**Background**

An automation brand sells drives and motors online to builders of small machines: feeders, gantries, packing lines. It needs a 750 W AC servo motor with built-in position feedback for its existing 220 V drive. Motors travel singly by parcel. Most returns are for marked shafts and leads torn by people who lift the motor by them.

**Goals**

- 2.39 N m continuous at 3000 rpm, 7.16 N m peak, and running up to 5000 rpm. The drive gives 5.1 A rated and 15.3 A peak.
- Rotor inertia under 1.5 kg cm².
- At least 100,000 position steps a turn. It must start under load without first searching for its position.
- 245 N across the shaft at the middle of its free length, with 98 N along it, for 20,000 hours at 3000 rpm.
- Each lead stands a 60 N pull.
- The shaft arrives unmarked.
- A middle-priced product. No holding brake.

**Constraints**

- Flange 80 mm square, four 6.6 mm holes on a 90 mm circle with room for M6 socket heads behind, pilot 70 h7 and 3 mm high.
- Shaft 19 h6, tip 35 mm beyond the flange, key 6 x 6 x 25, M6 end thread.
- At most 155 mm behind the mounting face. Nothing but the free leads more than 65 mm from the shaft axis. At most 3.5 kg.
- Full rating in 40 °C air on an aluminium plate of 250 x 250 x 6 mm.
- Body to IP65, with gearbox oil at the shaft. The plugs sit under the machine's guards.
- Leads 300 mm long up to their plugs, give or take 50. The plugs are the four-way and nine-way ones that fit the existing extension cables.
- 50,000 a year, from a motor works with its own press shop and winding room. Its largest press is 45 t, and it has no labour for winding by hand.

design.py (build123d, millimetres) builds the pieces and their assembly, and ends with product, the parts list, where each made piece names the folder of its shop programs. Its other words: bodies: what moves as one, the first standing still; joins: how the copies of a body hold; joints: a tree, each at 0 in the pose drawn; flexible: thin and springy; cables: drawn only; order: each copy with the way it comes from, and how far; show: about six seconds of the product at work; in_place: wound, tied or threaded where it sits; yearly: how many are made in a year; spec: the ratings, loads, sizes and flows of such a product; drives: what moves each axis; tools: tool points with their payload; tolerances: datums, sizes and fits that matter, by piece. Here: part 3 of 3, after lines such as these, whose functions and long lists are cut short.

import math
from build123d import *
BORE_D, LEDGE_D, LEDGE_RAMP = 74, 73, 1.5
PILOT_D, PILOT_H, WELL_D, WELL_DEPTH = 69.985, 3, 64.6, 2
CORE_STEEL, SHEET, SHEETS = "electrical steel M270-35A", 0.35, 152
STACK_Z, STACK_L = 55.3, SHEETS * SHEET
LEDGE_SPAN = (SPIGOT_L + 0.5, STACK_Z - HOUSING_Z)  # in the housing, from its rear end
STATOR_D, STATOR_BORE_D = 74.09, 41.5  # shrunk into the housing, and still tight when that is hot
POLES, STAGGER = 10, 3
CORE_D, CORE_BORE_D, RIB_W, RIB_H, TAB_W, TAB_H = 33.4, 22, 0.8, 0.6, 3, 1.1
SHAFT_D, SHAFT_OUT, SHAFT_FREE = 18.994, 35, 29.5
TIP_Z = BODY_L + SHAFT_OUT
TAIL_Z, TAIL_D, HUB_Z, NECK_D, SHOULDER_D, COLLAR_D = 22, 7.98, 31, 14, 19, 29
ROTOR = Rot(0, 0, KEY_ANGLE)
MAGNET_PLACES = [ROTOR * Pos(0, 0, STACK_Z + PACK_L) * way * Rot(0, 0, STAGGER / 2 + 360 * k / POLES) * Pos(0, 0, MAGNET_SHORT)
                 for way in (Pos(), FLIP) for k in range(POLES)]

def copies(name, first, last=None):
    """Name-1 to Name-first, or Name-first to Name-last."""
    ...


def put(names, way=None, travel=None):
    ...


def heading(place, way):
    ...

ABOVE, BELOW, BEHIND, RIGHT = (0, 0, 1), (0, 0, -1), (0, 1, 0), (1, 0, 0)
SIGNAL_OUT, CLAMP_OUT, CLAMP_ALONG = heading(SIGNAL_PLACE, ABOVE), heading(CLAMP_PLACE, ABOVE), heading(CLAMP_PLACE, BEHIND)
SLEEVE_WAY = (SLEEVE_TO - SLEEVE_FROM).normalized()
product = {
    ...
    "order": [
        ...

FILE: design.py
        {"group": "rotor", "steps": [
            put("Shaft-1"), put("Balance disc-1", BELOW, 95), put("@front pack", BELOW, 95), put("@rear pack", BELOW, 65), put("Balance disc-2", BELOW, 35),
            # the magnets are bonded to packs that are already pressed on, each against its balance disc
            *[put(name, heading(place, RIGHT), 6) for name, place in zip(copies("Magnet", 2 * POLES), MAGNET_PLACES)],
            {"put": ["Magnet wrap-1"], "in_place": "wound"},
            put(["Rear bearing outer ring-1", "Rear bearing inner ring-1"], BELOW, 30),
            put("@front end", ABOVE, 60), put("Circlip-1", ABOVE, 45)]},
        {"group": "rear end", "steps": [put("Rear shield-1"), put("O-ring-2", ABOVE, 12), put("O-ring-3", BELOW, 8), put("Wave washer-1", ABOVE, 15)]},
        {"group": "seal", "steps": [put("Seal carrier-1"), put("Lip seal-1", BELOW, 8)]},
        {"group": "board", "steps": [
            put("Encoder board-1"), put("Photo receiver-1", ABOVE, 5), put("Encoder mask-1", ABOVE, 5), put("Board socket-1", BELOW, 5)]},
        {"group": "encoder", "steps": [
            put("Encoder body-1"),
            # the outer rings are bonded first, one on the shoulder and one flush with the web
            put(["Encoder bearing outer ring-2", "Encoder bearing inner ring-2"], BELOW, 20),
            put(["Encoder bearing outer ring-1", "Encoder bearing inner ring-1"], BELOW, 15),
            put("Encoder hub-1", BELOW, 25),  # stands on its end, with a dead weight of 10 N on the upper inner ring, until its bond has cured
            put("Code disc-1", BELOW, 5),  # centred optically as the hub turns, its index set to the hub's tang
            put("Encoder lamp-1", ABOVE, 15), put("@board", BELOW, 10),
            put(copies("Encoder screw", 2), BELOW, 10), put("Spring plate-1", ABOVE, 5), put(copies("Encoder screw", 3, 4), ABOVE, 10)]},
        {"group": "encoder plug", "steps": [
            put("Plug clamp-2"), put("Encoder plug-1", CLAMP_OUT, 20), put("Plug clamp-1", CLAMP_OUT, 15),
            put("Clamp nut-1", CLAMP_OUT, 6), put("Clamp nut-2", -CLAMP_OUT, 6), put("Clamp screw-1", CLAMP_OUT, 15), put("Clamp screw-2", -CLAMP_OUT, 15)]},
        {"group": "cover", "steps": [
            put("Encoder cover-1"), put("Lead bush-1", SIGNAL_OUT, 10), put("Encoder lead ferrule-1", SIGNAL_OUT, 10),
            put("Encoder outlet-1", SIGNAL_OUT, 10), put(copies("Encoder outlet screw", 2), SIGNAL_OUT, 15)]},
        put("Stator housing-1"),
        put("Insulating band-1", ABOVE, 90),
        put("Stator dowel-1", BEHIND, 10),
        put("@stator", ABOVE, 90),
        # the power lead goes in now, while its cores can be soldered into the ring board from the open rear end
        put("Earth lug-1", BEHIND, 10),
        put("Earth lock washer-1", BEHIND, 10),
        put("Earth screw-1", BEHIND, 10),
        put("Outlet seal-1", BEHIND, 10),
        put("Power lead ferrule-1", BEHIND, 15),
        put("Power outlet-1", BEHIND, 15),
        put(copies("Power outlet screw", 2), BEHIND, 20),
        put("@rotor", ABOVE, 110),
        put("@rear end", BELOW, 30),
        put(copies("Tie bolt", 4), BELOW, 115),
        put("@seal", ABOVE, 40),
        put(copies("Carrier screw", 3), ABOVE, 15),
        put("@encoder", BELOW, 15),
        put("Hub screw-1", BELOW, 25),
        # with the rotor held on phase U the encoder is turned onto its index and screwed down; what is left of the offset goes into its memory
        put(copies("Spring plate screw", 2), BELOW, 25),
        put("Dust cap-1", BELOW, 10),
        put(copies("Dust cap screw", 2), BELOW, 15),
        put("Board plug-1", (-1, 0, 0), 8),
        put("@cover", BELOW, 30),
        put(copies("Cover screw", 4), BELOW, 40),
        put("Heat-shrink sleeve-1", SLEEVE_WAY, 40),
        put("Power plug-1", (0, -1, 0), 20),
        put("@encoder plug", (0, -1, 0), 20),
        put("Key-1", heading(ROTOR, RIGHT), 10),
        put(["Rating label-1", "Serial label-1"], RIGHT, 5),
        put("Shipping cap-1", ABOVE, 35),
    ],
    "show": [{"move": {"shaft": 90}, "seconds": 0.7}, {"move": {"shaft": 180}, "seconds": 0.7}, {"move": {"shaft": 270}, "seconds": 0.7},
             {"move": {"shaft": 1080}, "seconds": 2.2, "steady": True}, {"move": {"shaft": 720}, "seconds": 1.7}],
    # Both cores' dies are cut to the drawn size and wear toward the tighter fit. The shaft's end is 19 h6, the pilot 70 h7.
    "tolerances": {
        "Stator housing": {"features": [{"at": [BORE_D / 2, 0, LEDGE_SPAN[1] + STACK_L / 2], "size": "JS7"}]},
        "Stator lamination": {"features": [{"at": [STATOR_D / 2, 0, SHEET / 2], "size": [0, 0.09]}]},
        "Rotor lamination": {"features": [{"at": [-CORE_BORE_D / 2, 0, SHEET / 2], "size": [-0.06, 0]}]},
        "Shaft": {"features": [{"at": [-SHAFT_D / 2, 0, TIP_Z - TAIL_Z - SHAFT_FREE / 2], "size": "js6"}]},
        "Front shield": {"features": [{"at": [PILOT_D / 2, 0, PILOT_H / 2], "size": "js7"}]},
    },
    "spec": {
        "grams": 3000, "volts": 220, "watts": 750, "ip": 65,  # IP65 holds for the body, not for the two plugs
        "mates": [["Front shield-1", "PCD 90"], ["Shaft-1", "M6"]],
        "loads": [{"on": "Shaft-1", "newtons": 245, "way": [1, 0, 0], "at": [0, 0, TIP_Z - SHAFT_FREE / 2]},
                  {"on": "Shaft-1", "newtons": 98, "way": [0, 0, -1], "at": [0, 0, TIP_Z]},
                  {"joint": "shaft", "newton_metres": 7.16}],
    },
}
